We've won a contract job from a brand that sells build-it-yourself sets to kids of 8 and up. They want a solar flying horse kit: a horse on a stand that gallops and beats its wings whenever the sun reaches the windowsill. No batteries. They expect 100,000 a year, and it has to leave the factory under $3.50. The child builds it with one small cross-head screwdriver and no liquid glue.

The movement is what sells it. All four legs should step, with knees and hocks that fold by at least 50 degrees. Left and right legs go out of step, both wings beat together, and we want 80 to 120 strides a minute. Seen from the side, nothing should stand right under the hooves. Keep it under 270 mm tall with the wings up, under 55 g, on a footprint of 70 x 70 mm, and upright on a 10 degree slope. Somebody will lean a finger on its back, so 5 N straight down there mustn't break it. EN 71 applies, and fingers will get into the legs.

The brand already buys the solar panel: 31 x 39 x 2.6 mm, 1.2 V, 100 mA in full sun, with a keyed two-pin JST PH header underneath. Running power is 0.048 W, so that it still goes in half sun. The panel should turn at least 60 degrees either way from flat. A cart set will share these pieces later, so leave room for a 2 mm axle across the stand and for the cart's 2.5 mm pegs, 5 mm long, at the shoulders. The factory is an injection moulder. Its moulds open in a straight line with no side slides, and it has no assembly line beyond a bench press for a few small fits.

# The design

## What the sun gives, and what the toy must survive

At 1.2 V, 0.048 W is 40 mA. Half sun gives about 50 mA from this panel, so one small motor can run and a second can't. Everything hangs on that one motor.

I take a 6 x 15.6 mm coreless motor and estimate 12,000 rpm at 0.015 mN m, with 0.045 mN m at stall. About 100 strides a minute then needs 12,000 / 100 = 120 to 1.

The other cases are a 5 N finger on the back, a 10 degree slope, and a finger that stalls the legs.

## Main choices

| Choice | Taken | Alternative | Why it loses |
|---|---|---|---|
| Legs | Jansen linkage, every joint driven | Driven thigh, shin hanging free | At 100 a minute a hoof sees 10.5² x 0.008 = 0.9 m/s², under a tenth of gravity. The shin hangs plumb, so a thigh swinging 38 degrees bends the knee by about 38, not 50 |
| Wings | Cam on each crank disc | Links from the crank pins | The pins stand half a turn apart, so the wings would alternate |
| Motor | Along the neck | Across the body | 15.6 mm long against 10.8 mm inside |
| Reduction | Crown gear and three spur stages | One single-start worm | 121 teeth of module 0.4 make a 48 mm wheel; the barrel is 24 mm deep |
| Support | Stalk curving up behind the horse | Straight post | It stands under the hooves |
| Leg joints | Moulded pins, pressed in | Screws | Fourteen more screws a kit, against the $3.50 |

## Four legs on two crank pins

The crank throw is 3 mm. The fore and hind pivots stand 16 mm either side of the crank axis. On each flank one crank pin carries four links: two of 18 mm to the upper legs and two of 28 mm to the knee and hock. They lie in layers 0.15 mm apart, centred 14.0, 15.65, 17.45 and 19.4 mm from the horse's middle plane. The linkage folds the knee through 80 degrees and the hock through 62.

The white links run between two cheeks. A one-piece fork would need a slide in the mould, so each shoulder, thigh and foot is an inner and an outer half, pressed together on pegs. The pegs have six narrow lands that crush in a round hole and spare its wall.

## Wings that beat together

Both discs carry the same snail cam in side view, whatever side their crank pin is on. The track rises from 5.7 to 10.5 mm radius. It lifts a ball-ended toe 7.0 mm from the wing's hinge and swings the wing through 40 degrees. The wing's own weight keeps the toe on the cam, so there is no spring.

The wing is 0.2 mm PET film. A moulded ABS wing 0.8 mm thick would weigh (0.8 x 1.05) / (0.2 x 1.38) = 3 times as much.

A snail cam turns one way only. The keyed plug fixes the polarity, and so the direction.

## From 12,000 rpm to 100 in a narrow barrel

The stages are 8:28, 9:32, 11:30 and 9:32, which gives 121 to 1 and 99 rpm. Each spur pair adds up to 41 teeth of module 0.4, so all three fit one centre distance of 8.2 mm. Two shafts then carry every gear after the motor's pinion.

- **Torque at the crank:** 0.015 x 121 x 0.55 efficiency = 1.0 mN m running, and 3 mN m at stall.
- **Wings:** about 0.1 mN m each at the hinge (estimate). Lifted 40 degrees over 318 degrees of crank, that is 0.1 x 40 / 318 = 0.013 mN m each on average. The rest is for the legs and joint friction, which a first build must measure.
- **Output gear:** 3 mN m / 6.4 mm = 0.47 N on a tooth 1 mm wide. At the tip that bends the root to 0.47 x 0.98 x 6 / 0.62² = 7 MPa. The driving pinion's thinner tooth sees 0.47 x 0.92 x 6 / 0.55² = 9 MPa; acetal yields at about 60.
- **Stalled finger:** 3 mN m / 3 mm = 1 N at the crank pin, square to its throw. Near a link's dead centre the pinch is harder.

The bearings are plain: steel in ABS or acetal, with 0.1 mm of play on the output shaft. Ball bearings would only add cost at these loads.

## A stalk that stays out of the picture

The stalk is a T section, its web 1.6 mm thick at the foot and 3.2 mm at the top. The bend behind the horse is the weak place. There the flange is 5.4 x 1.4 mm and the web 3.0 x 2.6 mm, a section modulus of about 9 mm³. A 5 N finger acts 34 mm away at the saddle and 43 mm at the withers, the worst place: 5 x 43 / 9 = 24 MPa, against about 40 MPa yield for ABS. But the stalk gives: 40 mm of it at the bend turn by 215 x 40 / (2,300 MPa x 21 mm⁴) = 0.18 rad, which carries the finger, 50 mm higher, 9 mm further out. The bent, sun-warm stalk has to be worked out, and the bend deepened if it nears yield. A flat tongue in the belly sets the heading.

I estimate the centre of mass 98 mm up and 2 mm behind the plate's middle. The cloud-shaped sides bear from 18.6 mm ahead of the middle to 25 mm behind it. That gives atan(20.6 / 98) = 12 degrees forward and 13 back.

The panel sits over the base, which keeps the footprint small. Its tray has a 3 mm bar gripped by a sprung fork, whose friction is meant to hold any angle.

## Pieces and processes

| Pieces | Material | Process | What it asks of the shape |
|---|---|---|---|
| Body, tail, leg plates and the links between them, cranks, pins, sleeves, wing holders | ABS, white | Injection moulding | Seams on the pull line; 1.2 mm walls; posts cored from inside |
| Saddle, upper and lower links, stalk, base, clouds, post, tray | ABS, blue | Injection moulding | Parted through webs and side pegs |
| Pinion and four gears | Acetal | Injection moulding | Gates away from teeth and thrust faces |
| Output and idler shafts | Steel C10C | Cold forming from wire | Flats and knurl pressed, not cut |
| Wings | PET film | Steel-rule die | Flat outline |
| Panel pads | Foam tape | Steel-rule die | Self-adhesive |

At 100,000 a year the moulds pay for themselves, and cold forming beats turning for two plain shafts. The motor, panel, plug and two 2 x 7 mm tapping screws are bought.

## Two leads from neck to panel

The leads leave the motor, pass through a slot in the saddle and wrap round a boss in the body, which takes any pull. They go out over the rump, down the stalk behind small pins, and loop to the plug under the tray. The loop has slack for the whole tilt.

## Building it on a kitchen table

The factory presses the pinion on the motor and the output gear on its shaft. The child then works in this order:

1. Lay the left body half open side up. Push in the idler shaft, drop in the output shaft, gears and motor, then the tail, the saddle with the left wing holder clicked in, the leads and rein, and the right wing holder.
2. Close the right half with two screws.
3. Press on the cranks. A flat on each shaft end lets them go on one way only.
4. Hang the legs layer by layer, then press in the pins and sleeves. Stick on the wings with double-sided tape.
5. Push on the stalk, build the stand, and plug in the panel.

For service, the two screws open the body once the right legs and the right crank are off. Pressed pegs lose grip each time they are pulled.

## Check against the brief

| Target | Verdict |
|---|---|
| 100,000 a year, straight-pull moulds | Output not shown: cavities and cycle times to be worked out. Drawn for straight pulls, but the saddle's hinge lips (1.25 mm over a 1.6 mm seat) must spring off the steel; the moulder must confirm that, or the throat must open to 1.6 mm and leave the body's wall to keep the hinge pins in |
| No batteries, one screwdriver, no liquid glue | Met; whether a child's hands can close the pressed fits is to be tested |
| Fold of 50 degrees | Met: knee 80, hock 62 |
| Left and right out of step, wings together | Met |
| 80 to 120 strides a minute | 99 by estimate; to be tested |
| Nothing right under the hooves | Met: the stalk crosses under the hind hooves, but at least 30 mm below them |
| Under 270 mm | Met: about 244 mm with wings highest, 235 at mid beat |
| Under 55 g | 46 g by estimate; to be weighed |
| 70 x 70 mm footprint | Met: 61 x 56 mm with the tray at any tilt |
| 10 degree slope | 11 at worst, tray tilted right forward, by estimate; to be tested |
| 5 N on the back | Not shown: stalk 24 MPa of about 40 unbent, more as it gives; grip of its pegs to be tested |
| EN 71 | To be tested; 1 N at the crank pin, more near a dead centre, where the pinch must be worked out first |
| 1.2 V, 0.048 W, half sun | 40 mA of about 50; to be tested in sun |
| Panel 60 degrees either way | Met: 82 forward, 69 back; friction to be tested |
| Axle and cart pegs | Axle met: 2.6 mm holes in the clouds. Room for the pegs met: the shoulder sockets are 6 mm deep and widen from 2.5 mm at the bottom to 2.63 at the mouth. At 5 mm deep that leaves 2.5 + 0.13 x 1 / 6 = 2.52 mm for a 2.5 mm peg. Sockets that narrow from 2.5 to 2.3 mm would leave 2.5 - 0.2 x 5 / 6 = 2.33 mm there, and the peg would jam on the way in. A plain peg is loose all the way, so the cart's pegs need crush lands like the stand's; their hold is to be tested |
| $3.50 | Not costed; pieces, mould share and packing must be summed before release. One motor, no circuit board, two screws, moulded pins and plain bearings serve it |

Two weak spots stay open. Turning the cranks backward by hand drives the wing's toe against the cam's steep side, which needs a slope that the toe can climb, or the crank a slipping clutch. About half a newton straight down on the muzzle tips the stand, and a level push there needs only about 0.05 N. The base must grow longer and heavier within 70 mm and 55 g, and the buyer must say what push it has to stand. Shade stops the horse, since nothing stores energy; the brief asks for sun only.

design.py (build123d, millimetres) builds the pieces and their assembly, and ends with product, the parts list, where each made piece names the folder of its shop programs. Its other words: bodies: what moves as one, the first standing still; joins: how the copies of a body hold; joints: a tree, each at 0 in the pose drawn; holds_by: the pair that keeps a setting, or hand, or load; flexible: thin and springy; loops: pins that close a linkage; couples: gears, screws, belts and cables; followers: pushed along until they touch; cables: drawn only; order: each copy with the way it comes from, and how far; show: about six seconds of the product at work; yearly: how many are made in a year; spec: the ratings, loads, sizes and flows of such a product; drives: what moves each axis. Part 1 of 2:

FILE: design.py
"""Solar flying horse: a moulded kit whose one motor works four Jansen legs and two cam-lifted wings.

The horse's pieces are drawn in its side view: x toward the tail, y up, z out of the left flank, origin on the crank axis.
"""

import cmath
import functools
import math

from build123d import *


# Fits
WALL = 1.2
DRAFT = 1
FIT_DRAFT = 0.6
SHUT_OFF = 3  # draft of the saddle's seat, where the mould's halves shut on each other
TIGHT = 0.09  # a peg's crush lands are this much over its hole
FIRM = 0.14  # the same where it keeps moving pieces on: still tight with peg and hole each 0.05 off
LAND = 6  # degrees of the round that each land keeps
RIB_R, RIB_ROOM = 0.3, 0.1  # crush ribs in a bore that takes a steel shaft, and the room between them
CRANK_CRUSH, IDLER_CRUSH = 0.07, 0.04
PLAY = 0.2  # an eye is this much over its journal
END_PLAY = 0.15
LEAD_IN = 0.3
JOURNAL = 3.6
LEG_PEG = 2.7
PEG_HOLE = 1.8
STAND_HOLE = 2.5

# Place of the horse on its stand
HORSE_AT = (0.8, 0, 161.2)
HORSE_PITCH = 20

# Linkage
CRANK_THROW = 3
CRANK_ANGLE = 42
PIVOT_X = 16
UPPER_LINK = 18
LOWER_LINK = 28
ROCKER = 20.5  # pivot to knee or hock
COUPLER = 21.5  # shoulder or thigh to foot
FORE, HIND = -1, 1
LEFT, RIGHT = 1, -1
TOP_ARM = {FORE: 10.3, HIND: 11.8}
SIDE_ARM = {FORE: 8.4, HIND: 9}
ARM_ANGLE = 92
FOOT_ARM = {FORE: 6, HIND: 7}
FOOT_LENGTH = {FORE: 18, HIND: 17.5}
FOOT_ANGLE = {FORE: 100, HIND: 94}

# Layers of a flank, out from the middle
LEG_LINK_T = 2
UPPER_LINK_T = 1.5
LOWER_LINK_T = 1.8
LOWER_HUB_T = 2.6
LEG_GAP = LEG_LINK_T / 2 + END_PLAY
LEG_HALF = LEG_GAP + WALL
CAM_Z = (9.9, 12)
CRANK_FACE = 13.1  # the collar of the crank pin
UPPER_Z = {FORE: CRANK_FACE + END_PLAY + UPPER_LINK_T / 2, HIND: CRANK_FACE + 2 * END_PLAY + 1.5 * UPPER_LINK_T}
LOWER_Z = {HIND: UPPER_Z[HIND] + (UPPER_LINK_T + LOWER_LINK_T) / 2 + END_PLAY}
LOWER_Z[FORE] = LOWER_Z[HIND] + LOWER_LINK_T + END_PLAY
LEG_Z = {FORE: CRANK_FACE - LEG_HALF, HIND: LOWER_Z[HIND] - LOWER_HUB_T / 2 - END_PLAY - LEG_HALF}
THIGH_GAP = UPPER_Z[HIND] + UPPER_LINK_T / 2 + END_PLAY - LEG_Z[HIND]
CRANK_PIN_END = LOWER_Z[FORE] + LOWER_LINK_T / 2 + END_PLAY
TOP_PIN_Z = {FORE: UPPER_Z[FORE] + UPPER_LINK_T / 2 + END_PLAY, HIND: LEG_Z[HIND] + THIGH_GAP + WALL}
KNEE_PIN_Z = {end: LOWER_Z[end] + LOWER_HUB_T / 2 + END_PLAY for end in (FORE, HIND)}
POST_END = {FORE: LEG_Z[FORE] + LEG_HALF + END_PLAY, HIND: TOP_PIN_Z[HIND] + END_PLAY}

# Links and pins
EYE = 5.6
SMALL_EYE = 4.7
UPPER_BOW, UPPER_WIDTH = 3.2, 2.6
LOWER_BOW, LOWER_WIDTH = 4.4, 3.5
PIN_HEAD, PIN_HEAD_T, PIN_LENGTH = 5.2, 1.1, 2.9
SLEEVE_D, SLEEVE_LENGTH = 5, 9
SLEEVE_HOLE, SLEEVE_PEG = 3, 3
# Middle lines of the white links: along, across, width
FOREARM = [(1.6, 0, 2.6), (8, 0, 2.5), (14, 0, 2.2), (19.9, 0, 1.8)]
ELBOW = [(2.1, -0.3, 2.2), (5.5, -0.6, 2.8), (10, -1.3, 2.2), (15, -0.9, 1.9), (18.9, -0.2, 1.8)]
STIFLE = [(1.1, -1.8, 2.6), (3.4, -4.2, 2.9), (7.2, -5.2, 2.9), (11.6, -3.6, 2.5), (15.4, -1.2, 2.1), (18.9, -0.2, 1.8)]
GASKIN = [(1.6, 0.1, 2.2), (3.8, 0.1, 2.2), (6.3, -1.9, 2.2), (9, -3.3, 2.3), (12, -1.4, 2.1), (15, 0.9, 2), (17.6, 0.4, 1.9), (19.9, 0, 1.8)]

# Leg plates, about their pivots with the top arm upright
SHOULDER = [(2.9, 10.5), (1.6, 12.8), (-1.4, 13.1), (-5, 11.6), (-8.2, 8.6), (-10.3, 4.6), (-11.1, 0.8), (-10.4, -1.8), (-8.2, -2.8), (-5.8, -2.2), (-3.4, -2.3), (-1, -3), (1.7, -2.6), (3, -0.3), (2.4, 2.4), (1.7, 5.2), (2.3, 8)]
THIGH = [(-2.5, 12), (-1.6, 9.6), (0, 7.4), (0, 4.8), (-2, 2.5), (-3, 0), (-2, -2.3), (0.6, -3), (3.4, -2.2), (6.2, -2), (8.8, -2.7), (11, -1.6), (11.2, 1.4), (9.4, 5.8), (6.5, 10), (3.2, 13.2), (0.6, 14.4), (-1.6, 13.9)]
FOOT_LOBE, HOOF_R = 2.4, 1.2
FOOT_TAPER = 0.03
LEG_EDGE = 0.7
HOOF_PEG_AT, HOOF_PEG = 0.35, 1.25  # share of the foot's length, and the peg's length
KNUCKLE_D, KNUCKLE_TOP = 3.8, LEG_HALF + 0.8  # the heel's knuckle, which lengthens the grip on its peg

# Crank: a snail cam that rises against its turning
CAM_RISE = [(170, 6.1), (135, 7.1), (90, 8.2), (45, 9), (0, 9.6), (-45, 10.1), (-90, 10.4), (-116, 10.5), (-124, 10.4)]  # angle, radius
CAM_DROP = [(-131, 9.8), (-134, 8.4), (-141, 6.7), (-158, 5.7)]
CRANK_HUB, CRANK_HUB_Z = 4.3, 7.8
CRANK_GATE, CRANK_GATE_D = (0, -4.8), 2  # the sprue's stub stands on the inner face, clear of the track

# Body
BARREL = [(-25, 7.6), (-24.3, 2.6), (-23.3, -2.2), (-21.3, -5.7), (-17, -8.1), (-10.7, -10.3), (-4, -11), (3, -9.8), (9, -7.9), (14, -6.7), (19.3, -5.7), (23.3, -2.4), (25, 3.4), (23.8, 8.6), (19.8, 11.8), (14.3, 12.9), (8, 12.6), (0, 12.5), (-6, 13.3), (-11, 14.6), (-17, 14.1), (-22.4, 11.8)]
BARREL_H, BARREL_EDGE = 6.6, 2.8
NECK = [(-20.3, 26.3), (-26, 30.3), (-31.7, 32.9), (-37, 34), (-41.3, 32.8), (-44.3, 29.8), (-46.1, 26.6), (-48.4, 23.2), (-50.4, 19.8), (-49.6, 16.9), (-46.8, 15.9), (-43.2, 18), (-40.2, 19.7), (-37.2, 20.4), (-34.6, 20.9), (-32.2, 19.4), (-29.6, 15.7), (-26.6, 10.2), (-23.4, 4.8), (-18, 1.5), (-11, 3), (-7.6, 8), (-8.6, 13), (-11.7, 17), (-15.7, 21.8)]
NECK_H, NECK_SLOPE, NECK_EDGE = 6.2, (0.04, 0), 1.6  # height over the crank axis; it narrows toward the muzzle
BROW = [(-46.7, 26.4), (-45.6, 24.9), (-42.6, 25.1), (-39.6, 26.8), (-38.2, 30), (-38.5, 33.2), (-39.4, 35.2), (-40.7, 36.9), (-42.1, 36.8), (-42.6, 34.6), (-43.2, 32.4), (-45.2, 30)]
BROW_RAISE, BROW_EDGE = 0.5, 0.6
EAR_ROOT, EAR_ANGLE, EAR_GAP = (-40.6, 33.4), 18, 4.8
HALTER = [((-50, 24), (-42.2, 17.2)), ((-44.3, 19.4), (-36.4, 26.4)), ((-36, 35.4), (-36.6, 19))]
HALTER_RINGS = [(-44.4, 19.6), (-36.4, 26.4)]
HALTER_W, HALTER_RAISE, RING_D = 1.4, 0.25, 2.6
BODY_LEAN = 0.16  # draft of the rim, over its height
POST_FOOT = 5.4
BODY_PEGS = [(-41, 26.5), (-18.4, -3), (11.5, 7.4)]
NECK_SCREW, RUMP_SCREW = (-26.7, 18.3), (21, 2.4)
SCREW_D, SCREW_LENGTH, SCREW_HEAD = 2, 7, 3.8
SCREW_SEATS = {NECK_SCREW: 3.3, RUMP_SCREW: 2}
NECK_BOSS_REACH = 0.8  # the left boss crosses the seam, for two diameters of thread
STALK_X, STALK_TOP = 15.5, -1.6
BELLY_AT_STALK, STALK_COLLAR = -6.85, 4.3
STALK_TONGUE, TONGUE_DRAFT = (3.4, 2.4), 3  # along and across the horse: it sets the heading
LATCH_WINDOW, LATCH_Y = (1.6, 1.1), 5.5
REIN_AT, REIN_ANGLE = (-44.6, 17), 35
LEAD_EXIT = (9.5, 12.4)

# Tail
TAIL = [(18.8, 2.9), (19.4, 0.8), (21.6, 0.2), (23.2, 2), (24.2, 5), (26.4, 7.1), (29.6, 6.2), (32.8, 2.2), (36.2, -1.2), (40.8, -3.5), (46.8, -4.3), (51.5, -3.3), (53.4, -1.7), (52.2, -0.9), (48, -1), (43.8, 0.5), (42, 2.6), (41.8, 4.2), (40.2, 5.6), (38, 8.7), (34.5, 11.9), (29.6, 13.3), (25, 12), (21.4, 8)]
TAIL_H, TAIL_EDGE, TAIL_EYE_H = 2, 0.6, 1
TAIL_STRANDS = [[(26.4, 9.3), (30.6, 8.6), (34.4, 5), (37.8, 0.6), (42.4, -1.8)], [(28, 11.4), (31.6, 11), (35.3, 8.1), (38.6, 3.7)]]
TAIL_PEG = (36.4, 4.2)
TAIL_EXIT, TAIL_EXIT_ANGLE = (23.2, 7.6), 58

# Saddle and wings
HINGE_Y, HINGE_Z, HINGE_PIN, HINGE_PIN_END = 8.8, 4.5, 1.4, 2.8
HINGE_THROAT = 1.25  # the pins click through it
WING_STOP = 4.55  # keeps a wing from falling inward
STEM_W = 2.8
SADDLE_X, SADDLE_Y, SADDLE_WEB = 6, (7, 12.6), 1.2
SADDLE_CAP = (14.4, 3)  # top, half width
LUG_X, LUG_Y, LUG_D, LUG_END = 4.5, 8.5, 2.8, 9.4
LEAD_Y, LEAD_FLOOR = 11, 0.6
TOE, TOE_R = (4.5, 5.4), 1.2  # along the blade, out from it
BLADE = [(-4.6, 5.3), (4.6, 5.3), (6.8, 7.4), (7, 10.8), (-7.4, 11.8), (-6.8, 8.4)]
BLADE_TWIST = 12  # the trailing edge stands further out
FILM_T = 0.2
# The wing's edge, one run to each feather
WING = [
    [(-4.8, 6.8), (-6.8, 9.5), (-11.3, 15.8), (-16.6, 21.9), (-21.6, 26), (-26.2, 29.1), (-29.4, 32), (-31.3, 35.8), (-32.5, 41.4), (-32.7, 46.6), (-32.1, 52.4), (-31.6, 58.1), (-30.8, 63.3), (-30, 66.5), (-29.2, 67.2), (-28, 66.5), (-26.3, 63.6), (-25.3, 59.8), (-25.2, 56.9)],
    [(-25.2, 56.9), (-24, 62.9), (-22.7, 68.3), (-21.7, 72.3), (-20.6, 73.5), (-19.2, 72.9), (-18, 70.1), (-17.4, 66.6), (-17.6, 63.3)],
    [(-17.6, 63.3), (-15.1, 68.4), (-12.3, 72.8), (-9.9, 76), (-8.4, 76.9), (-7, 76), (-6.4, 72.8), (-7.4, 68.7), (-9.8, 63.8), (-11.1, 60.9)],
    [(-11.1, 60.9), (-6.8, 65.1), (-3.6, 68.3), (-1.5, 69.7), (0.1, 69.3), (0.5, 66.5), (-0.9, 62.5), (-3.5, 58.3), (-5.1, 56)],
    [(-5.1, 56), (-0.8, 58.8), (2.7, 60.7), (4.5, 60.9), (5, 58.8), (3.6, 55.5), (1.4, 52.2), (0.5, 50.9)],
    [(0.5, 50.9), (2.7, 51.6), (4.1, 51.2), (3.4, 48.8), (1.5, 46.1), (0.1, 44.3)],
    [(0.1, 44.3), (0.7, 42.3), (-1.4, 39.8)],
    [(-1.4, 39.8), (-0.7, 38.2), (-2.6, 35.9)],
    [(-2.6, 35.9), (-1.9, 34.2), (-3.4, 32.4), (-4.5, 30.1)],
    [(-4.5, 30.1), (-1.7, 26.4), (3, 21), (6.2, 15.8), (7.3, 10.9), (5.4, 6.8)],
]

# Gear train
MODULE = 0.4
BACKLASH = 0.04  # off each gear's teeth
MOTOR_TEETH, CROWN_TEETH = 8, 28
IDLER_PINION_TEETH, WHEEL_TEETH = 9, 32
SECOND_PINION_TEETH, THIRD_TEETH = 11, 30
SHIFT, MOTOR_SHIFT = 0.3, 0.2
# Addendum and dedendum in modules: the wheels' long teeth keep a contact ratio of 1.18 with all the play taken up
PINION_DEPTH, WHEEL_DEPTH = (0.9, 1.4), (1.2, 1.25)
CENTRES = MODULE * (IDLER_PINION_TEETH + WHEEL_TEETH) / 2
IDLER_ANGLE = 193
IDLER_D, IDLER_END, IDLER_CHAMFER = 1.2, 5.7, 0.15
SHAFT_D, SHAFT_END, SHAFT_FLAT = 2, 11.1, 0.6  # the flat lies this far from the axis
SHAFT_PLAY, KNURL_TIGHT, PINION_TIGHT = 0.1, 0.04, 0.05
IDLER_FLOAT = 0.1  # at each face of the two gears on the idler
SHAFT_CATCH = 0.4  # lead-in of a bore that comes over a shaft
GATE_RING, GATE_STUB = 0.25, 0.5  # the gate round a gear's bore, and how high its stub may stand
CROWN_GATE, CROWN_GATE_D = (3.6, 0), 2  # on the crown gear's back, clear of its hub
INSIDE = BARREL_H - WALL
CROWN_Z = (-4.4, -4.2, -3.25, -2.3, 0.05)  # hub, back, roots, tips, pinion's end
CROWN_R = (5.1, 6.1)
CROWN_TOOTH = (0.24, 0.66, 1.05)  # thickness at the tip, and at the root inside and outside
SECOND_Z = (-4.35, -1.55, -0.55, 3.25)  # hub, wheel, pinion, end
THIRD_Z = (CROWN_Z[4] + IDLER_FLOAT, 1.75, 2.7, 4.45)
OUTPUT_Z = (SECOND_Z[3] + END_PLAY, 4.4, INSIDE - END_PLAY)
MOTOR_ANGLE, MOTOR_Z = 129, -1
MOTOR_D, MOTOR_LENGTH, MOTOR_SHAFT = 6, 15.6, 0.8
MOTOR_FACE = 7.4  # from the idler's axis
MOTOR_ROOM, CRADLE_TIGHT = (0.05, 0.3), 0.09  # before and behind the can, and the ribs' squeeze
PINION_SPAN = (4.7, 7)
CRADLES = (9, 21.8)
VENT_W, VENT_OFFSET = 1.6, 2.2

# Stand
PLATE, PLATE_Z, PLATE_T, PLATE_PEG_Z = 45.6, (4, 7), 1.4, 5.9
PLATE_HOLES = (-17, -7.4, 0, 14.2)
PLATE_SLOT = (-12.6, 7.9, 3.4, 5.8)  # x, y, length, width
CLOUD_PEGS, CLOUD_PEG_HOLE, CLOUD_PEG_LENGTH = (-13.7, 14.2), 2.1, 2.8
AXLE_AT, AXLE_HOLE = (-4.1, 3.4), 2.6
CLOUD_T, CLOUD_WEB, CLOUD_Y = 4.4, 1.5, 25.6
# The rear sole runs on flat to x = 25, so that the stand keeps upright on a slope of 10 degrees
CLOUD = [(30.1, 5.4), (28.2, 5.7), (24.4, 5.1), (21.5, 6.1), (19.6, 9), (17.6, 11.2), (14.9, 11), (11.7, 10.5), (9.6, 12.7), (7.4, 15.5), (4.7, 16), (1.5, 13.9), (-2, 11.2), (-6.2, 11), (-10, 13.1), (-12, 16.7), (-10.7, 20.9), (-7.5, 22.9), (-5.4, 22.5), (-5.2, 20.7), (-6.8, 18.6), (-6.7, 16.6), (-3, 15.6), (1.5, 17.1), (4.3, 21), (5.3, 26.4), (4.1, 31.7), (1.3, 35.2), (-2.8, 35.5), (-6.9, 32.6), (-9.2, 29), (-11.5, 27.2), (-15.5, 27.6), (-19.2, 27.3), (-21.5, 24.8), (-21.7, 21.9), (-22.3, 20.1), (-24.6, 19.2), (-27.3, 17.2), (-28.7, 13), (-27.5, 7.7), (-23.6, 2.4), (-18.6, 0), (-14.4, 1), (-11.2, 3.2), (-8.6, 3.7), (-6.9, 2.3), (-5.2, 0.9), (-2.3, 0.9), (1.2, 1.8), (3.4, 2.7), (3.5, 3.9), (2.7, 4.7), (3.6, 5.4), (6.7, 4.7), (12, 2.2), (17, 0.5), (20.5, 0.1), (24, 0), (26, 0.1), (28.6, 1.7), (30.2, 3.8)]
CLOUD_PANEL = [(-2.3, 16.9), (1.2, 18.6), (3.5, 22.4), (4, 26.4), (2.9, 31.3), (0.6, 34.1), (-2.6, 34.2), (-5.9, 31.8), (-8.4, 28), (-11.4, 25.9), (-15.4, 26.3), (-18.7, 26.1), (-20.3, 24.2), (-20.5, 21.2), (-21.6, 18.9), (-24.4, 17.9), (-26.3, 16.4), (-27.4, 12.9), (-26.3, 8.2), (-22.8, 3.5), (-18.6, 1.4), (-15, 2.2), (-11.6, 4.5), (-8.6, 5.2), (-6.3, 5.3), (-4.1, 6.1), (-1.9, 5.1), (-0.7, 3.3), (0.9, 3.4), (1.3, 5.4), (3.4, 6.8), (6.8, 6.1), (12.4, 3.5), (19, 1.4), (24.2, 1.3), (26.9, 2.4), (27.3, 3.6), (26.3, 4.1), (22.8, 4), (20.4, 5.2), (18.5, 8.3), (17, 9.9), (14.8, 9.6), (11.4, 9.3), (8.8, 11.6), (6.8, 14.3), (4.9, 14.7), (2.2, 12.8), (-1.6, 10), (-6.5, 9.7), (-10.8, 12.1), (-13.3, 16.7), (-11.7, 21.7), (-7.7, 24.2), (-4.6, 23.5), (-4, 20.4), (-5.4, 18.2), (-5, 17.1)]
CLOUD_SCROLLS = [[(-22.6, 18.8), (-19.8, 17.7), (-16.5, 15.1), (-14.6, 11.6), (-15.5, 8.5), (-18.5, 7.4), (-21.9, 9.3), (-23.4, 12.5), (-21.8, 14.7), (-19, 13.7), (-18, 11.2)], [(11.2, 9.8), (9.6, 9.3), (8.9, 8.1), (9.7, 6.9), (11.2, 6.4), (12.8, 6.2)]]
SCROLL_W = 1.2
# The stalk in the stand's side view: middle line of its flange, and front edge of its web
STALK_FLANGE = [(-4.6, 7.6), (-6.9, 12.7), (-7.4, 20), (-4.6, 30.2), (0.2, 43.6), (8, 60.9), (18.7, 79.9), (30.4, 97.4), (36, 106.7), (39.8, 115.6), (40.6, 124.5), (36.4, 133), (26.4, 140.2), (11.4, 145.6)]
STALK_FRONT = [(-20.6, 7.6), (-17.4, 20), (-12, 34.7), (-4.3, 50.5), (3, 63.9), (15.8, 83.6), (27.4, 99.6), (32.7, 107.8), (36.5, 115.6), (37.3, 123.8), (33.9, 130.6), (25.1, 137.6), (10.6, 143.4)]
STALK_FLANGE_T, STALK_WIDTH = 1.4, (7.8, 5)
STALK_WEB = (1.6, 3.2)  # at the foot and at the top: it thickens where it grows shallow
STALK_FOOT = (-21, -3.6)
STALK_ARM_Y = -12.4  # under the crank axis, in the horse's side view
STALK_CLIPS = [(2.7, 55.1), (33.2, 106.4)]
TILT_AT, TILT, TILT_BAR = (PLATE_HOLES[3], 0, 24), 32, 3
TILT_ENDS = (-82, 69)  # where the tray meets its post
FORK_T, FORK_D, FORK_MOUTH = 3.6, 5.2, 2.2
FORK_GRIP, FORK_SLIT = 0.4, (0.7, 6)
TRAY, TRAY_H, TRAY_BAR_Z = (34, 42), 4, -0.9
TRAY_WINDOW = (8.6, 5.4)
TRAY_SLOT, TRAY_SLOT_Y = (25, 6.6), -15
TRAY_SIDE_WINDOW = (-15, 2, 16.4, 19.4)
PANEL = (31, 39, 2.6)
PAD, PAD_X, PAD_Z = (7, 18, 1), 10, 1  # each lies in a shallow seat in the tray's floor
# JST PH, two poles at 2 mm: the header under the panel and the plug on the motor's leads
HEADER, HEADER_X, HEADER_ROOM = (5.9, 4.5, 6), -8, (4.9, 3.3, 4.85)
PLUG_GRIP, PLUG_KEY, PLUG_PITCH = (5.8, 4.5, 2), 1.4, 2


def polar(radius, angle):
    return cmath.rect(radius, math.radians(angle))


def xy(point):
    return (point.real, point.imag) if isinstance(point, complex) else tuple(point)


def heading(start, end):
    return math.degrees(cmath.phase(end - start))


IDLER = polar(CENTRES, IDLER_ANGLE)
MOTOR_FRAME = Pos(*xy(IDLER)) * Rot(0, 0, MOTOR_ANGLE)  # x runs from the idler up the motor's axis


def normals(points, closed):
    """Unit vectors to the left of a run of points."""
    run = [complex(*xy(p)[:2]) for p in points]
    ways = [1 / (b - a).conjugate() for a, b in zip(run, run[1:] + run[:closed])]
    pairs = zip([ways[-1 if closed else 0]] + ways, ways + ways[-1:] * (not closed))
    return [1j * (a + b) / abs(a + b) for a, b in pairs]


def spans(points, inset=0, z=0, slope=(0, 0)):
    """Control points of each span of a smooth anticlockwise outline, set in by inset, on a plane through z."""
    inward = normals(points, True)
    knots = [(complex(*xy(p)) + inset * n, -1j * n) for p, n in zip(points, inward)]
    lift = lambda p: Vector(p.real, p.imag, z + slope[0] * p.real + slope[1] * p.imag)
    return [[lift(p) for p in (a, a + u * abs(b - a) * 0.34, b - v * abs(b - a) * 0.34, b)] for (a, u), (b, v) in zip(knots, knots[1:] + knots[:1])]


def cap(outline):
    return Face(Wire([Edge.make_bezier(*span) for span in outline]))


def loop(points):
    return cap(spans(points))


def wall_through(*outlines):
    return [Face.make_bezier_surface(list(net)) for net in zip(*outlines)]


def pillow(points, height, edge, wall=0, slope=(0, 0), lean=0.07):
    """A drafted solid on an outline, rounding over into its top; wall gives the room inside it."""
    edge -= 0.7 * wall
    profile = ((0, 0), (lean, 0.8), (lean + 0.05 * edge, 0.97), (edge, 1))
    outlines = [spans(points, wall + inset, rise * (height - wall), [rise * v for v in slope]) for inset, rise in profile]
    return Solid(Shell([cap(outlines[0]), *wall_through(*outlines), cap(outlines[-1])]))


def slab(points, thickness):
    """A plate on an outline, drafted both ways from z = 0."""
    under, middle, over = (spans(points, abs(z) * math.tan(math.radians(2)), z) for z in (-thickness / 2, 0, thickness / 2))
    return Solid(Shell([cap(under), *wall_through(under, middle), *wall_through(middle, over), cap(over)]))


def band(points, width=None, height=lambda y: 0):
    """The outline of a strip along a middle line of (x, y) with one width, or of (x, y, width)."""
    sides = []
    for way in (1, -1):
        rim = [complex(*p[:2]) + way * n * (width or p[2]) / 2 for p, n in zip(points, normals(points, False))]
        sides.append([Vector(p.real, p.imag, height(p.imag)) for p in rim[::way]])
    a, b = sides
    return Wire([Edge.make_spline(a), Edge.make_line(a[-1], b[0]), Edge.make_spline(b), Edge.make_line(b[-1], a[0])])


def prism(face, z0, z1):
    return Solid.extrude(face.moved(Pos(0, 0, z0)), (0, 0, z1 - z0))


def block(x0, x1, y0, y1, z0, z1, draft=0):
    """A block that narrows from z0 to z1 by its draft."""
    less = abs(z1 - z0) * math.tan(math.radians(draft))
    return Solid.make_loft([Wire.make_polygon([(x0 + d, y0 + d, z), (x1 - d, y0 + d, z), (x1 - d, y1 - d, z), (x0 + d, y1 - d, z)]) for d, z in ((0, z0), (less, z1))], True)


def turned(at, *steps):
    """A round feature along z through (diameter, z) steps."""
    outline = [(0, 0, steps[0][1]), *((d / 2, 0, z) for d, z in steps), (0, 0, steps[-1][1])]
    return Solid.revolve(Face(Wire.make_polygon(outline)), 360, Axis.Z).moved(Pos(*xy(at)))


def tip(d, z0, z1, lead=LEAD_IN):
    """Steps of a peg from z0 that ends at z1 with a lead-in."""
    return (d, z0), (d, z1 - math.copysign(lead, z1 - z0)), (d - 1.2 * lead, z1)


def mouth(d, z0, z1, lead=0.15):
    """Steps of a hole that opens at z0 with a lead-in."""
    return (d + 2 * lead, z0), (d, z0 + math.copysign(lead, z1 - z0)), (d, z1)


def relieved(d, z0, z1):
    """Steps of a bore whose mouth at z0 has room for the gate's stub on the gear that runs against it."""
    return (d + 2 * SHAFT_CATCH, z0), *mouth(d, z0 + math.copysign(GATE_STUB, z1 - z0), z1, SHAFT_CATCH)


def spigot(d, z0, z1, lead=0.2):
    """Steps of a long peg along the mould's pull: d at its middle, drafted, with a lead-in at z1."""
    more = abs(z1 - z0) * math.tan(math.radians(FIT_DRAFT))
    return (d + more, z0), (d - more, z1 - math.copysign(lead, z1 - z0)), (d - more - 1.2 * lead, z1)


def socket(d, z0, z1):
    """Steps of a deep hole that opens at z0: straight as far as a pin reaches, then drafted."""
    grip = z0 + math.copysign(PIN_LENGTH, z1 - z0)
    return *mouth(d, z0, grip), cone(d, grip, z1, FIT_DRAFT)[1]


def hexagon(flats):
    return Face(Wire.make_polygon([xy(polar(flats / math.sqrt(3), 60 * k)) for k in range(6)]))


def peg(at, hole, z0, z1, tight=TIGHT):
    """A peg with six flats: the narrow lands between them crush in the round hole, which spares its wall."""
    flats = (hole + tight) * math.cos(math.radians(30 - LAND / 2))
    return (turned((0, 0), *tip(hole + tight, z0, z1, 0.25)) & prism(hexagon(flats), min(z0, z1) - 1, max(z0, z1) + 1)).moved(Pos(*xy(at)))


def crush_ribs(at, shaft, crush, angles, z0, z1):
    """Round ribs, pointed toward the mouth at z0, that grip a steel shaft and spare the wall round it."""
    steps = (RIB_R, z0), (2 * RIB_R, z0 + math.copysign(RIB_R / 2, z1 - z0)), (2 * RIB_R, z1)
    return [turned(at + polar(shaft / 2 + RIB_R - crush, angle), *steps) for angle in angles]


def pin_hole(at, top, bottom):
    """Grips a pin from the top; the rest is cored from below."""
    return turned(at, *mouth(PEG_HOLE, top, top - PIN_LENGTH), *cone(PEG_HOLE, top - PIN_LENGTH, bottom, -FIT_DRAFT)[1:])


def cone(d, z0, z1, draft=DRAFT):
    """Steps of a drafted round, d across at z0, that narrows toward z1."""
    return (d, z0), (d - 2 * abs(z1 - z0) * math.tan(math.radians(draft)), z1)


def cut(*tools):
    add(list(tools), mode=Mode.SUBTRACT)


def opposite(piece):
    with BuildPart() as other:
        add(piece)
        mirror(about=Plane.XY, mode=Mode.REPLACE)
    return other.part


def meet(a, from_a, b, from_b, turn):
    span = abs(b - a)
    angle = math.acos((span**2 + from_a**2 - from_b**2) / (2 * span * from_a))
    return a + from_a * (b - a) / span * cmath.exp(1j * turn * angle)


def crank_pin(side):
    return side * polar(CRANK_THROW, CRANK_ANGLE)


def leg(side, end):
    """Where the pins of one Jansen leg stand."""
    pivot, crank = complex(end * PIVOT_X), crank_pin(side)
    top = meet(pivot, TOP_ARM[end], crank, UPPER_LINK, -end)
    knee = meet(pivot, ROCKER, crank, LOWER_LINK, end)
    arm = pivot + polar(SIDE_ARM[end], heading(pivot, top) - end * ARM_ANGLE)
    return {"crank": crank, "pivot": pivot, "top": top, "arm": arm, "knee": knee, "heel": meet(knee, FOOT_ARM[end], arm, COUPLER, -end)}


# Body


@functools.cache
def body_forms(wall=0):
    return pillow(BARREL, BARREL_H, BARREL_EDGE, wall, lean=BODY_LEAN), pillow(NECK, NECK_H, NECK_EDGE, wall, NECK_SLOPE, BODY_LEAN)


def neck_height(x):
    return NECK_H + NECK_SLOPE[0] * x


@functools.cache
def body_shell():
    with BuildPart() as shell:
        add(list(body_forms()))
        add(pillow(BROW, NECK_H + BROW_RAISE, BROW_EDGE, slope=NECK_SLOPE, lean=0.12))
        with BuildSketch(mode=Mode.PRIVATE) as straps:
            for strap in HALTER:
                add(Face(band(strap, HALTER_W)))
            with Locations(*HALTER_RINGS):
                Circle(RING_D / 2)
        add(pillow(NECK, NECK_H, NECK_EDGE, -HALTER_RAISE, NECK_SLOPE, BODY_LEAN) & prism(straps.sketch.face(), -1, BARREL_H))
        cut(*body_forms(WALL))
    return shell.part


def stalk_seat():
    length, width = STALK_TONGUE
    return block(STALK_X - length / 2, STALK_X + length / 2, BELLY_AT_STALK - 1, STALK_TOP + 0.1, 0, width / 2 + 0.03)


def rim_notches():
    """Openings in the seam: for tail, stalk, rein and leads, and between the ears."""
    return [
        block(-2.6, 2.6, -3.1, 3.1, 0, TAIL_H + 0.1, DRAFT).moved(Pos(*TAIL_EXIT) * Rot(0, 0, TAIL_EXIT_ANGLE)),
        stalk_seat(),
        block(-0.7, 0.7, -1.6, 1.8, 0, 1.1).moved(Pos(*REIN_AT) * Rot(0, 0, REIN_ANGLE)),
        block(-1.4, 1.4, -1.8, 1.2, 0, 1).moved(Pos(*LEAD_EXIT)),
        block(-3.6, 3.2, 0, 5, 0, EAR_GAP / 2, 3).moved(Pos(*EAR_ROOT) * Rot(0, 0, EAR_ANGLE)),
    ]


def body_windows(side):
    """Openings from outside: the saddle's seat, and on the right the screws' wells and the motor's vents."""
    seat, stem = SADDLE_X + 0.1, STEM_W / 2 + 0.3
    windows = [block(-seat, seat, LUG_Y + 1.2, 18, 0, BARREL_H + 1, -SHUT_OFF), block(-stem, stem, 5, LUG_Y + 2, INSIDE - 0.1, BARREL_H + 1)]
    windows += [turned((x, LUG_Y), (LUG_D + 0.1, INSIDE - 0.1), (LUG_D + 0.1, BARREL_H + 1)) for x in (-LUG_X, LUG_X)]
    length, height = LATCH_WINDOW
    windows += [block(x - length / 2, x + length / 2, LATCH_Y - height / 2, LATCH_Y + height / 2, INSIDE - 0.1, BARREL_H + 1) for x in (-LUG_X, LUG_X)]
    if side == RIGHT:
        windows += [turned(at, *cone(SCREW_HEAD + 0.3, seat_z, BARREL_H + 0.1, -DRAFT)) for at, seat_z in SCREW_SEATS.items()]
        windows += [block(CRADLES[0] + 1.2, CRADLES[1] - 1.2, y - VENT_W / 2, y + VENT_W / 2, 3.9, BARREL_H + 1).moved(MOTOR_FRAME) for y in (-VENT_OFFSET, VENT_OFFSET)]
    return windows


def body_half(side):
    """A half of the body with its flank toward +z."""
    with BuildPart() as half:
        add(body_shell())
        # Pivot posts of the legs, cored from inside
        for end in (FORE, HIND):
            at, foot = (end * PIVOT_X, 0), LEG_Z[end] - LEG_HALF - END_PLAY
            add(turned(at, *cone(POST_FOOT, INSIDE + 0.5, foot, 2), *spigot(JOURNAL, foot, POST_END[end])))
            cut(turned(at, *cone(POST_FOOT - 2 * WALL, INSIDE - 0.01, foot - WALL, 2)))
        add(peg((-PIVOT_X, 0), SLEEVE_HOLE, POST_END[FORE], POST_END[FORE] + SLEEVE_PEG, FIRM))
        cut(turned((PIVOT_X, 0), *socket(PEG_HOLE, POST_END[HIND], POST_END[HIND] - PIN_LENGTH - 0.5)))
        # Bearings of the output shaft and the idler: both stand in the left half, and the right one closes over them
        add(turned((0, 0), *cone(CRANK_HUB + 0.6, INSIDE + 0.5, CRANK_HUB_Z - END_PLAY)))
        if side == LEFT:
            cut(turned((0, 0), *relieved(SHAFT_D + SHAFT_PLAY, INSIDE, CRANK_HUB_Z)))
            face = THIRD_Z[3] + IDLER_FLOAT
            add(turned(IDLER, (IDLER_D + 2, INSIDE + 0.5), (IDLER_D + 2, face + 0.55), (IDLER_D + 0.9, face)))
            cut(turned(IDLER, (IDLER_D + 0.3, face), *cone(IDLER_D + RIB_ROOM, face + 0.1, IDLER_END)))
            add(crush_ribs(IDLER, IDLER_D, IDLER_CRUSH, (0, 120, 240), face + 0.12, IDLER_END + 0.1))
        else:
            face = END_PLAY - SECOND_Z[0]
            add(turned((0, 0), *cone(SHAFT_D + 1.8, INSIDE + 0.5, face)))
            cut(turned((0, 0), *relieved(SHAFT_D + SHAFT_PLAY, face, CRANK_HUB_Z)))
            face = IDLER_FLOAT - CROWN_Z[0]
            add(turned(IDLER, *cone(IDLER_D + 2, INSIDE + 0.5, face)))
            cut(turned(IDLER, *mouth(IDLER_D + 0.05, face, IDLER_END, SHAFT_CATCH)))
        # Motor cradle: its ribs grip the can, the front stops set the mesh, and the rear one leaves room for a long can
        front, back, radius = MOTOR_FACE - MOTOR_ROOM[0], MOTOR_FACE + MOTOR_LENGTH + MOTOR_ROOM[1], (MOTOR_D - CRADLE_TIGHT) / 2
        ribs = [block(x - 0.5, x + 0.5, -4.2, 4.2, 0, top, -0.5) for x, top in zip(CRADLES, (INSIDE + 0.4, 4.6))]
        ribs += [block(MOTOR_FACE - 1, CRADLES[0], *ys, 0, INSIDE + 0.4, -0.5) for ys in ((2.4, 3.8), (-3.8, -2.4))]
        ribs.append(block(CRADLES[1], back + (2.4 if side == LEFT else 1.6), 1.2, 2.4, 0, 4.5, -0.5))
        add([rib.moved(MOTOR_FRAME) for rib in ribs])
        pocket = [turned((0, 0), (2 * radius, front), (2 * radius, back)).moved(Pos(0, 0, side * MOTOR_Z) * Rot(0, 90, 0))]
        if side == RIGHT:
            pocket.append(block(front, back, -radius, radius, -MOTOR_Z, -1))
        lip = radius if side == RIGHT else radius - 0.3
        pocket.append(block(front, back, -lip, lip, 0.5, -0.1, -35))
        for tool in pocket:
            cut(tool.moved(MOTOR_FRAME))
        # Rib that steadies the stalk's tongue
        add(block(STALK_X - 2.9, STALK_X + 2.9, STALK_TOP - 1.6, STALK_TOP - 0.5, 0, INSIDE + 0.4, -0.5))
        # Pegs on the left, sockets on the right
        for at in BODY_PEGS:
            root = (BARREL_H if at[1] < 15 else neck_height(at[0])) - WALL / 2
            add(turned(at, *cone(3.6 if side == RIGHT else 2.8, 0, root, -DRAFT)))
            if side == LEFT:
                add(peg(at, PEG_HOLE, 0, -2.2))
            else:
                cut(turned(at, *mouth(PEG_HOLE, 0, 2.8)))
        # Screw bosses; the rump's pair clamps the tail
        for at, seat in SCREW_SEATS.items():
            face, root = (TAIL_EYE_H, INSIDE + 0.1) if at == RUMP_SCREW else (-side * NECK_BOSS_REACH, neck_height(at[0]) - WALL / 2)
            if side == LEFT:
                add(turned(at, *cone(2.1 * SCREW_D, face, root, -DRAFT)))
                cut(turned(at, *socket(0.8 * SCREW_D, face, SCREW_LENGTH - seat + 0.5)))
            else:
                add(turned(at, *cone(SCREW_HEAD + 2.2, face, root, -DRAFT)))
                cut(turned(at, (SCREW_D + PLAY, face), (SCREW_D + PLAY, root)))
        cut(*rim_notches()[1:], rim_notches()[0] - turned(RUMP_SCREW, (SCREW_HEAD + 2.4, TAIL_EYE_H), (SCREW_HEAD + 2.4, 3)))
        cut(*body_windows(side))
    return half.part


def make_body_left():
    return body_half(LEFT)


def make_body_right():
    return opposite(body_half(RIGHT))


def tail_half(side):
    with BuildPart() as half:
        add(pillow(TAIL, TAIL_H, TAIL_EDGE))
        cut(*(prism(Face(band(strand, 0.6)), TAIL_H - 0.35, TAIL_H + 1) for strand in TAIL_STRANDS))
        cut(turned(RUMP_SCREW, (SCREW_HEAD + 2.7, TAIL_EYE_H), (SCREW_HEAD + 2.9, TAIL_H + 1)))
        cut(turned(RUMP_SCREW, (SCREW_D + PLAY, 0), (SCREW_D + PLAY, TAIL_H)))
        if side == LEFT:
            add(peg(TAIL_PEG, PEG_HOLE, 0, -1.1, FIRM))
        else:
            cut(turned(TAIL_PEG, *mouth(PEG_HOLE, 0, 1.2)))
    return half.part


def make_tail_left():
    return tail_half(LEFT)


def make_tail_right():
    return opposite(tail_half(RIGHT))


# Legs: z = 0 is the middle of the white links, and each triangle is an inner and an outer half


def side_arm(end):
    return polar(SIDE_ARM[end], 90 - end * ARM_ANGLE)


def top_arm(end):
    return polar(TOP_ARM[end], 90)


def link_room(end, z0, z1):
    """Where the white links swing in a shoulder or thigh."""
    with BuildSketch(mode=Mode.PRIVATE) as room:
        with Locations((0, -3.5)):
            Rectangle(30, 11)
        with Locations((0, 0), xy(side_arm(end))):
            Circle(EYE / 2 + 0.6)
        with Locations((-end * 3, 0)):
            Rectangle(6, EYE + 1.2)
    return prism(room.sketch.face(), z0, z1)


def upper_link_room():
    """Where the upper link swings in the thigh."""
    return prism(Face(Wire.make_polygon([(-5, 3.4), (1, 3.4), (3.4, 9), (3.4, 16), (-5, 16)])), LEG_GAP - 1, THIGH_GAP)


def link_peg(at, top):
    """A journal for a white link, whose tip is pressed into the outer half."""
    return turned(at, (LEG_PEG, -LEG_GAP - 0.1), (LEG_PEG, LEG_GAP)).fuse(peg(at, PEG_HOLE, LEG_GAP, top, FIRM))


def peg_hole(at, top):
    return turned(at, *mouth(PEG_HOLE, LEG_GAP, top, 0.1))


def bore(at, d):
    return turned(at, (d, -12), (d, 12))


def make_shoulder_inner_left():
    with BuildPart() as plate:
        add(pillow(SHOULDER, LEG_HALF, LEG_EDGE).mirror(Plane.XY))
        cut(link_room(FORE, -LEG_GAP, 1), bore((0, 0), JOURNAL + PLAY))
        add(link_peg(side_arm(FORE), LEG_HALF))
        end = TOP_PIN_Z[FORE] - LEG_Z[FORE]
        add(turned(top_arm(FORE), *spigot(JOURNAL, -0.1, end)))
        cut(pin_hole(top_arm(FORE), end, -LEG_HALF))
    return plate.part


def make_shoulder_outer_left():
    """The sleeve and the top pin keep it on, besides its peg."""
    with BuildPart() as plate:
        add(pillow(SHOULDER, LEG_HALF, LEG_EDGE))
        cut(link_room(FORE, -1, LEG_GAP), bore((0, 0), JOURNAL + PLAY), peg_hole(side_arm(FORE), LEG_HALF), bore(top_arm(FORE), JOURNAL + 0.15))
    return plate.part


def make_thigh_inner_left():
    with BuildPart() as plate:
        add(pillow(THIGH, LEG_GAP + LEG_HALF, LEG_EDGE).mirror(Plane.XY).moved(Pos(0, 0, LEG_GAP)))
        cut(link_room(HIND, -LEG_GAP, LEG_GAP + 1), bore((0, 0), JOURNAL + PLAY))
        under = THIGH_GAP - UPPER_LINK_T - 2 * END_PLAY
        add(link_peg(side_arm(HIND), THIGH_GAP + WALL - 0.1))
        add(turned(top_arm(HIND), (SMALL_EYE - 0.3, 0), (SMALL_EYE - 0.3, under), *tip(JOURNAL, under, THIGH_GAP, 0.2)))
        cut(pin_hole(top_arm(HIND), THIGH_GAP, -LEG_HALF))
    return plate.part


def make_thigh_outer_left():
    with BuildPart() as plate:
        add(pillow(THIGH, THIGH_GAP + WALL - LEG_GAP, LEG_EDGE).moved(Pos(0, 0, LEG_GAP)))
        cut(upper_link_room(), bore((0, 0), JOURNAL + PLAY), peg_hole(side_arm(HIND), THIGH_GAP + WALL), bore(top_arm(HIND), PEG_HOLE + PLAY))
    return plate.part


def hoof(end):
    return polar(FOOT_LENGTH[end], 90 - end * (90 + FOOT_ANGLE[end]))


def foot_form(end):
    """A foot about its knee or hock, with the heel pin level."""
    heel, toe = complex(FOOT_ARM[end]), hoof(end) if end == HIND else -hoof(end).conjugate()
    outline = [heel + polar(FOOT_LOBE, a) for a in (-35, 10, 55, 100)] + [heel / 2 + 1.8j] + [polar(FOOT_LOBE, a) for a in (80, 125, 170, 215)]
    outline += [toe * k - 1.4 for k in (0.25, 0.5, 0.75)] + [toe + polar(HOOF_R, a) for a in (165, 220, 275, 330)]
    outline += [heel + (toe - heel) * k + 1.2 for k in (0.8, 0.55, 0.3)]
    form = pillow(outline, LEG_HALF, LEG_EDGE, slope=(0, FOOT_TAPER))
    return form if end == HIND else form.mirror(Plane.YZ)


def foot_room(z0, z1):
    return block(-12, 12, -SMALL_EYE / 2 - 0.4, 5, z0, z1)


def heel_pin(end):
    return (end * FOOT_ARM[end], 0)


def hoof_peg(end):
    return (1 - HOOF_PEG_AT) * end * FOOT_ARM[end] / 2 + HOOF_PEG_AT * hoof(end)


def foot_inner(end):
    with BuildPart() as half:
        add(foot_form(end).mirror(Plane.XY))
        cut(foot_room(-LEG_GAP, 1))
        # The hock's peg shares its hole with the pin
        add([link_peg((0, 0), KNUCKLE_TOP if end == FORE else LEG_HALF - 0.1), link_peg(heel_pin(end), KNUCKLE_TOP)])
        add(peg(hoof_peg(end), PEG_HOLE, 0, HOOF_PEG, FIRM))
    return half.part


def knee_hole(top):
    """Two holes, for the pin and for the inner half's peg, with a web between them."""
    return [turned((0, 0), *socket(PEG_HOLE, top, KNUCKLE_TOP + 1.3)), peg_hole((0, 0), KNUCKLE_TOP + 0.2)]


def foot_outer(end):
    with BuildPart() as half:
        add(foot_form(end))
        cut(foot_room(-1, LEG_GAP))
        top = KNEE_PIN_Z[end] - LEG_Z[end]
        under = top - LOWER_HUB_T - 2 * END_PLAY
        # The fore knee's boss stands off to reach the outermost link
        stand_off = (*cone(SMALL_EYE - 0.3, LEG_HALF - 0.8, under), (JOURNAL, under)) if end == FORE else ((JOURNAL, LEG_HALF - 0.8),)
        add(turned((0, 0), *stand_off, *tip(JOURNAL, under, top, 0.2)[1:]))
        cut(*(knee_hole(top) if end == FORE else [turned((0, 0), *mouth(PEG_HOLE, top, LEG_GAP))]))
        add(turned(heel_pin(end), *tip(KNUCKLE_D, LEG_HALF - 0.6, KNUCKLE_TOP)))
        cut(peg_hole(heel_pin(end), KNUCKLE_TOP), turned(hoof_peg(end), *mouth(PEG_HOLE, 0, HOOF_PEG + 0.05, 0.1)))
    return half.part


def make_fore_foot_inner_left():
    return foot_inner(FORE)


def make_fore_foot_outer_left():
    return foot_outer(FORE)


def make_hind_foot_inner_left():
    return foot_inner(HIND)


def make_hind_foot_outer_left():
    return foot_outer(HIND)


def make_shoulder_inner_right():
    return opposite(make_shoulder_inner_left())


def make_shoulder_outer_right():
    return opposite(make_shoulder_outer_left())


def make_thigh_inner_right():
    return opposite(make_thigh_inner_left())


def make_thigh_outer_right():
    return opposite(make_thigh_outer_left())


def make_fore_foot_inner_right():
    return opposite(foot_inner(FORE))


def make_fore_foot_outer_right():
    return opposite(foot_outer(FORE))


def make_hind_foot_inner_right():
    return opposite(foot_inner(HIND))


def make_hind_foot_outer_right():
    return opposite(foot_outer(HIND))


def eye(at, outside, journal, thickness):
    """Adds a link's eye, with a lead-in on both faces."""
    z, hole = thickness / 2, journal + PLAY
    add(turned(at, (outside, -z), (outside, z)))
    cut(turned(at, *mouth(hole, -z, 0, 0.1)[:2], *mouth(hole, z, 0, 0.1)[1::-1]))


def leg_link(line, length, on_post):
    with BuildPart() as link:
        extrude(Face(band(line)), LEG_LINK_T / 2, both=True)
        eye((0, 0), *((EYE, JOURNAL) if on_post else (SMALL_EYE, LEG_PEG)), LEG_LINK_T)
        eye((length, 0), SMALL_EYE, LEG_PEG, LEG_LINK_T)
    return link.part


def make_forearm_link():
    return leg_link(FOREARM, COUPLER, False)


def make_elbow_link():
    return leg_link(ELBOW, ROCKER, True)


def make_stifle_link():
    return leg_link(STIFLE, ROCKER, True)


def make_gaskin_link():
    return leg_link(GASKIN, COUPLER, False)


def bowed_link(length, bow, width, thickness, hub):
    with BuildPart() as link:
        with BuildSketch():
            with BuildLine(mode=Mode.PRIVATE) as middle:
                SagittaArc((0, 0), (length, 0), bow)
            SlotArc(middle.edge(), width)
        extrude(amount=thickness / 2, both=True)
        fillet(link.edges().group_by(Axis.Z)[0] + link.edges().group_by(Axis.Z)[-1], 0.3)
        eye((0, 0), EYE, JOURNAL, thickness)
        eye((length, 0), EYE, JOURNAL, hub)
    return link.part


def make_upper_link():
    return bowed_link(UPPER_LINK, UPPER_BOW, UPPER_WIDTH, UPPER_LINK_T, UPPER_LINK_T)


def make_lower_link():
    return bowed_link(LOWER_LINK, LOWER_BOW, LOWER_WIDTH, LOWER_LINK_T, LOWER_HUB_T)


def make_pin():
    with BuildPart() as pin:
        Cylinder(PIN_HEAD / 2, PIN_HEAD_T, align=(Align.CENTER, Align.CENTER, Align.MIN))
        fillet(pin.edges().sort_by(Axis.Z)[-1], 0.4)
        add(peg((0, 0), PEG_HOLE, 0, -PIN_LENGTH, FIRM))
    return pin.part


def sleeve_seat():
    return turned((0, 0), *mouth(SLEEVE_HOLE, 0, SLEEVE_PEG))


def make_sleeve():
    with BuildPart() as sleeve:
        add(turned((0, 0), *cone(SLEEVE_D + 0.2, 0, SLEEVE_LENGTH)))
        fillet(sleeve.edges().sort_by(Axis.Z)[-1], 0.4)
        # The cart's peg needs its full width down to the bottom, so the socket widens toward its mouth
        cut(sleeve_seat(), turned((0, 0), *cone(STAND_HOLE, SLEEVE_PEG, SLEEVE_LENGTH, -FIT_DRAFT)))
    return sleeve.part


# Cranks, saddle and wings


@functools.cache
def cam_face():
    return loop([polar(radius, angle) for angle, radius in reversed(CAM_RISE + CAM_DROP)])


def past_flat(z0, z1):
    return block(SHAFT_FLAT, SHAFT_D, -SHAFT_D, SHAFT_D, z0, z1)


def crank(side):
    with BuildPart() as disc:
        add(prism(cam_face(), *CAM_Z))
        add(turned((0, 0), *cone(CRANK_HUB, CAM_Z[0], CRANK_HUB_Z)))
        add(turned(crank_pin(side), (SMALL_EYE, CAM_Z[1]), (SMALL_EYE, CRANK_FACE), *spigot(JOURNAL, CRANK_FACE, CRANK_PIN_END)))
        cut(turned(crank_pin(side), *socket(PEG_HOLE, CRANK_PIN_END, CAM_Z[0])))
        add(turned(CRANK_GATE, *cone(CRANK_GATE_D, CAM_Z[0], CRANK_HUB_Z)))
        # The socket takes the shaft one way round only, and two ribs press it against its flat
        cut(turned((0, 0), *cone(SHAFT_D + RIB_ROOM, CRANK_HUB_Z, SHAFT_END, FIT_DRAFT)) - past_flat(CRANK_HUB_Z, SHAFT_END))
        cut(turned((0, 0), (SHAFT_D + 0.4, CRANK_HUB_Z), (2 * SHAFT_FLAT - 0.1, CRANK_HUB_Z + 0.65)))
        add(crush_ribs(0j, SHAFT_D, CRANK_CRUSH, (120, 240), CRANK_HUB_Z + 0.3, SHAFT_END + 0.1))
    return disc.part


def make_crank_left():
    return crank(LEFT)


def make_crank_right():
    return opposite(crank(RIGHT))

def make_saddle():
    (low, high), cheek = SADDLE_Y, STEM_W / 2 + END_PLAY
    with BuildPart() as saddle:
        add(block(-SADDLE_X, SADDLE_X, low, high, 0, INSIDE - 0.1, 0.6))
        with BuildSketch() as cap:
            with Locations((0, (high + SADDLE_CAP[0]) / 2 - 0.3)):
                RectangleRounded(2 * SADDLE_X - 0.2, SADDLE_CAP[0] - high + 0.6, 0.9)
        extrude(amount=SADDLE_CAP[1], taper=DRAFT)
        add([turned((x, LUG_Y), (LUG_D, INSIDE - 1), (LUG_D, INSIDE), *spigot(LUG_D - 0.05, INSIDE, LUG_END, 0.4)[1:]) for x in (-LUG_X, LUG_X)])
        # Room for the holder's stem
        cut(block(-cheek, cheek, low - 1, LEAD_Y, SADDLE_WEB, INSIDE, -0.6), block(-cheek, cheek, LEAD_Y, high + 1, WING_STOP, INSIDE))
        # Seats for the holder's pins behind a flared throat
        seat, reach = (HINGE_PIN + PLAY) / 2, HINGE_PIN_END + END_PLAY
        with BuildSketch(Plane.YZ):
            with Locations((HINGE_Y, HINGE_Z)):
                Circle(seat)
                side = [(HINGE_THROAT / 2, 0), (HINGE_THROAT / 2, 0.58), (seat, 0.85)]
                Polygon(*side, *((-y, z) for y, z in side[::-1]), align=None)
        extrude(amount=reach, both=True, mode=Mode.SUBTRACT)
        # A way for both leads, which also lets the upper lips spring
        cut(block(-SADDLE_X - 1, SADDLE_X + 1, LEAD_Y - 0.5, LEAD_Y + 0.5, LEAD_FLOOR, INSIDE, -0.6))
        mirror(about=Plane.XY)
    return saddle.part


def make_wing_holder_left():
    """About its hinge on x, with the blade along y and the toe that rides on the cam toward +z."""
    rise = math.tan(math.radians(BLADE_TWIST))
    with BuildPart() as holder:
        with BuildSketch() as blade:
            Polygon(*BLADE, align=None)
            fillet(blade.vertices(), 0.8)
        extrude(amount=4, both=True)
        add(Solid.make_box(30, 30, WALL).moved(Rot(0, -BLADE_TWIST, 0) * Pos(-15, -5, -WALL / 2)), mode=Mode.INTERSECT)
        with BuildSketch(Plane.YZ):
            Polygon((0, -WALL / 2), (6.4, -WALL / 2 + rise * STEM_W / 2), (6.9, WALL / 2), (TOE[0], TOE[1] / 2), (-0.9, 0.9), align=None)
            Circle(STEM_W / 2)
        stem = extrude(amount=STEM_W / 2, both=True, mode=Mode.PRIVATE)
        add(stem & (block(-STEM_W / 2, STEM_W / 2, -3, 9, 0, 9, DRAFT) + block(-STEM_W / 2, STEM_W / 2, -3, 9, 0, -2, DRAFT)))
        # The toe is a ball-ended pin, with no edge to catch on the cam
        with BuildSketch(Plane.YZ):
            with BuildLine():
                foot = TOE[0] + TOE_R + TOE[1] * math.tan(math.radians(DRAFT))
                Polyline((TOE[0], TOE[1] + TOE_R), (TOE[0], 0), (foot, 0), (TOE[0] + TOE_R, TOE[1]))
                CenterArc(TOE, TOE_R, 0, 90)
            make_face()
        revolve(axis=Axis((0, TOE[0], 0), (0, 0, 1)))
        add(turned((0, 0), *tip(HINGE_PIN, 0, -HINGE_PIN_END, 0.2)[:0:-1], *tip(HINGE_PIN, 0, HINGE_PIN_END, 0.2)[1:]).moved(Rot(0, 90, 0)))
    return holder.part


def make_wing_holder_right():
    return opposite(make_wing_holder_left())


def make_wing():
    with BuildPart() as wing:
        with BuildSketch():
            with BuildLine():
                for feather in WING:
                    Spline(*feather)
                Line(WING[-1][-1], WING[0][0])
            make_face()
        extrude(amount=FILM_T, dir=(0, 0, 1))
    return wing.part


@functools.cache
def wing_lean():
    """Degrees out from upright at which the toe rests on the cam."""
    rim = [edge @ (k / 200) for edge in cam_face().edges() for k in range(200)]
    centre = max(p.Y + math.sqrt(TOE_R**2 - p.X**2) for p in rim if abs(p.X) < TOE_R)
    toe = complex(*TOE)
    return math.degrees(math.acos((centre - HINGE_Y) / abs(toe)) - cmath.phase(toe))


# Gear train


def spur(teeth, shift, gap_first=False):
    """Involute teeth of 20 degrees, stubbed on the pinions; a tooth, or else a gap, lies on +x."""
    pressure, pitch = math.radians(20), MODULE * teeth / 2
    addendum, dedendum = PINION_DEPTH if shift > 0 else WHEEL_DEPTH
    base, root, crest = pitch * math.cos(pressure), pitch - MODULE * (dedendum - shift), pitch + MODULE * (addendum + shift)
    involute = lambda r: math.sqrt(max((r / base) ** 2 - 1, 0)) - math.acos(min(base / r, 1))
    half = lambda r: (MODULE * (math.pi / 2 + 2 * shift * math.tan(pressure)) - BACKLASH) / 2 / pitch + involute(pitch) - involute(r)
    start = max(base, root)
    radii = (start, start + 0.45 * (crest - start), crest)
    at = lambda r, angle: Vector(*xy(cmath.rect(r, angle)))
    edges, step = [], 2 * math.pi / teeth
    for middle in (step * (k + gap_first / 2) for k in range(teeth)):
        up, down = ([at(r, middle + way * half(r)) for r in radii] for way in (-1, 1))
        before, after, following = at(root, middle - half(start)), at(root, middle + half(start)), at(root, middle + step - half(start))
        edges += [Edge.make_three_point_arc(*up), Edge.make_line(up[2], down[2]), Edge.make_three_point_arc(*down[::-1]), Edge.make_line(after, following)]
        if start > root:
            edges += [Edge.make_line(before, up[0]), Edge.make_line(down[0], after)]
    return Face(Wire(edges))


def gear_bore(d, z0, z1):
    """Its lead-in is at z0, where the shaft comes in."""
    cut(turned((0, 0), *mouth(d, z0, z1)))


def make_motor_pinion():
    length = PINION_SPAN[1] - PINION_SPAN[0]
    with BuildPart() as pinion:
        add(prism(spur(MOTOR_TEETH, MOTOR_SHIFT), 0, length))
        gear_bore(MOTOR_SHAFT - PINION_TIGHT, length, 0)
    return pinion.part


def make_crown_gear():
    hub, back, roots, tips, end = CROWN_Z
    crest, *feet = CROWN_TOOTH
    with BuildPart() as gear:
        add(turned((0, 0), (IDLER_D + 2, hub), (IDLER_D + 2, back), (2 * CROWN_R[1] + 0.1, back), (2 * CROWN_R[1] + 0.1, roots)))
        add(prism(spur(IDLER_PINION_TEETH, SHIFT), roots, end))
        tooth = Solid.make_loft([Wire.make_polygon([(r, -foot / 2, roots), (r, foot / 2, roots), (r, crest / 2, tips), (r, -crest / 2, tips)]) for r, foot in zip(CROWN_R, feet)], True)
        with PolarLocations(0, CROWN_TEETH, MOTOR_ANGLE - IDLER_ANGLE + 180 + 180 / CROWN_TEETH):
            add(tooth)
        add(turned(CROWN_GATE, (CROWN_GATE_D, hub), (CROWN_GATE_D, back)))
        cut(turned((0, 0), *relieved(IDLER_D + SHAFT_PLAY, end, hub)))
    return gear.part


def stepped_gear(wheel, pinion, shaft, levels):
    hub, back, front, end = levels
    with BuildPart() as gear:
        add(prism(spur(wheel, -SHIFT, True), back, front))
        add(prism(spur(pinion, SHIFT), front, end))
        add(turned((0, 0), *cone(shaft + 1.7, back, hub)))
        gear_bore(shaft + SHAFT_PLAY, end, hub)
    return gear.part


def make_second_gear():
    return stepped_gear(WHEEL_TEETH, SECOND_PINION_TEETH, SHAFT_D, SECOND_Z)


def make_third_gear():
    return stepped_gear(THIRD_TEETH, IDLER_PINION_TEETH, IDLER_D, THIRD_Z)


def make_output_gear():
    back, front, end = OUTPUT_Z
    with BuildPart() as gear:
        add(prism(spur(WHEEL_TEETH, -SHIFT, True), back, front))
        add(turned((0, 0), *cone(SHAFT_D + 2.4, front, end)))
        gear_bore(SHAFT_D - KNURL_TIGHT, back, end)
    return gear.part


def make_output_shaft():
    """Knurled under the output gear; the flats at its ends lie in one plane and time the two cranks."""
    with BuildPart() as shaft:
        add(turned((0, 0), *tip(SHAFT_D, 0, -SHAFT_END)[:0:-1], *tip(SHAFT_D, 0, SHAFT_END)[1:]))
        cut(*(past_flat(way * CRANK_HUB_Z, way * SHAFT_END) for way in (1, -1)))
    return shaft.part
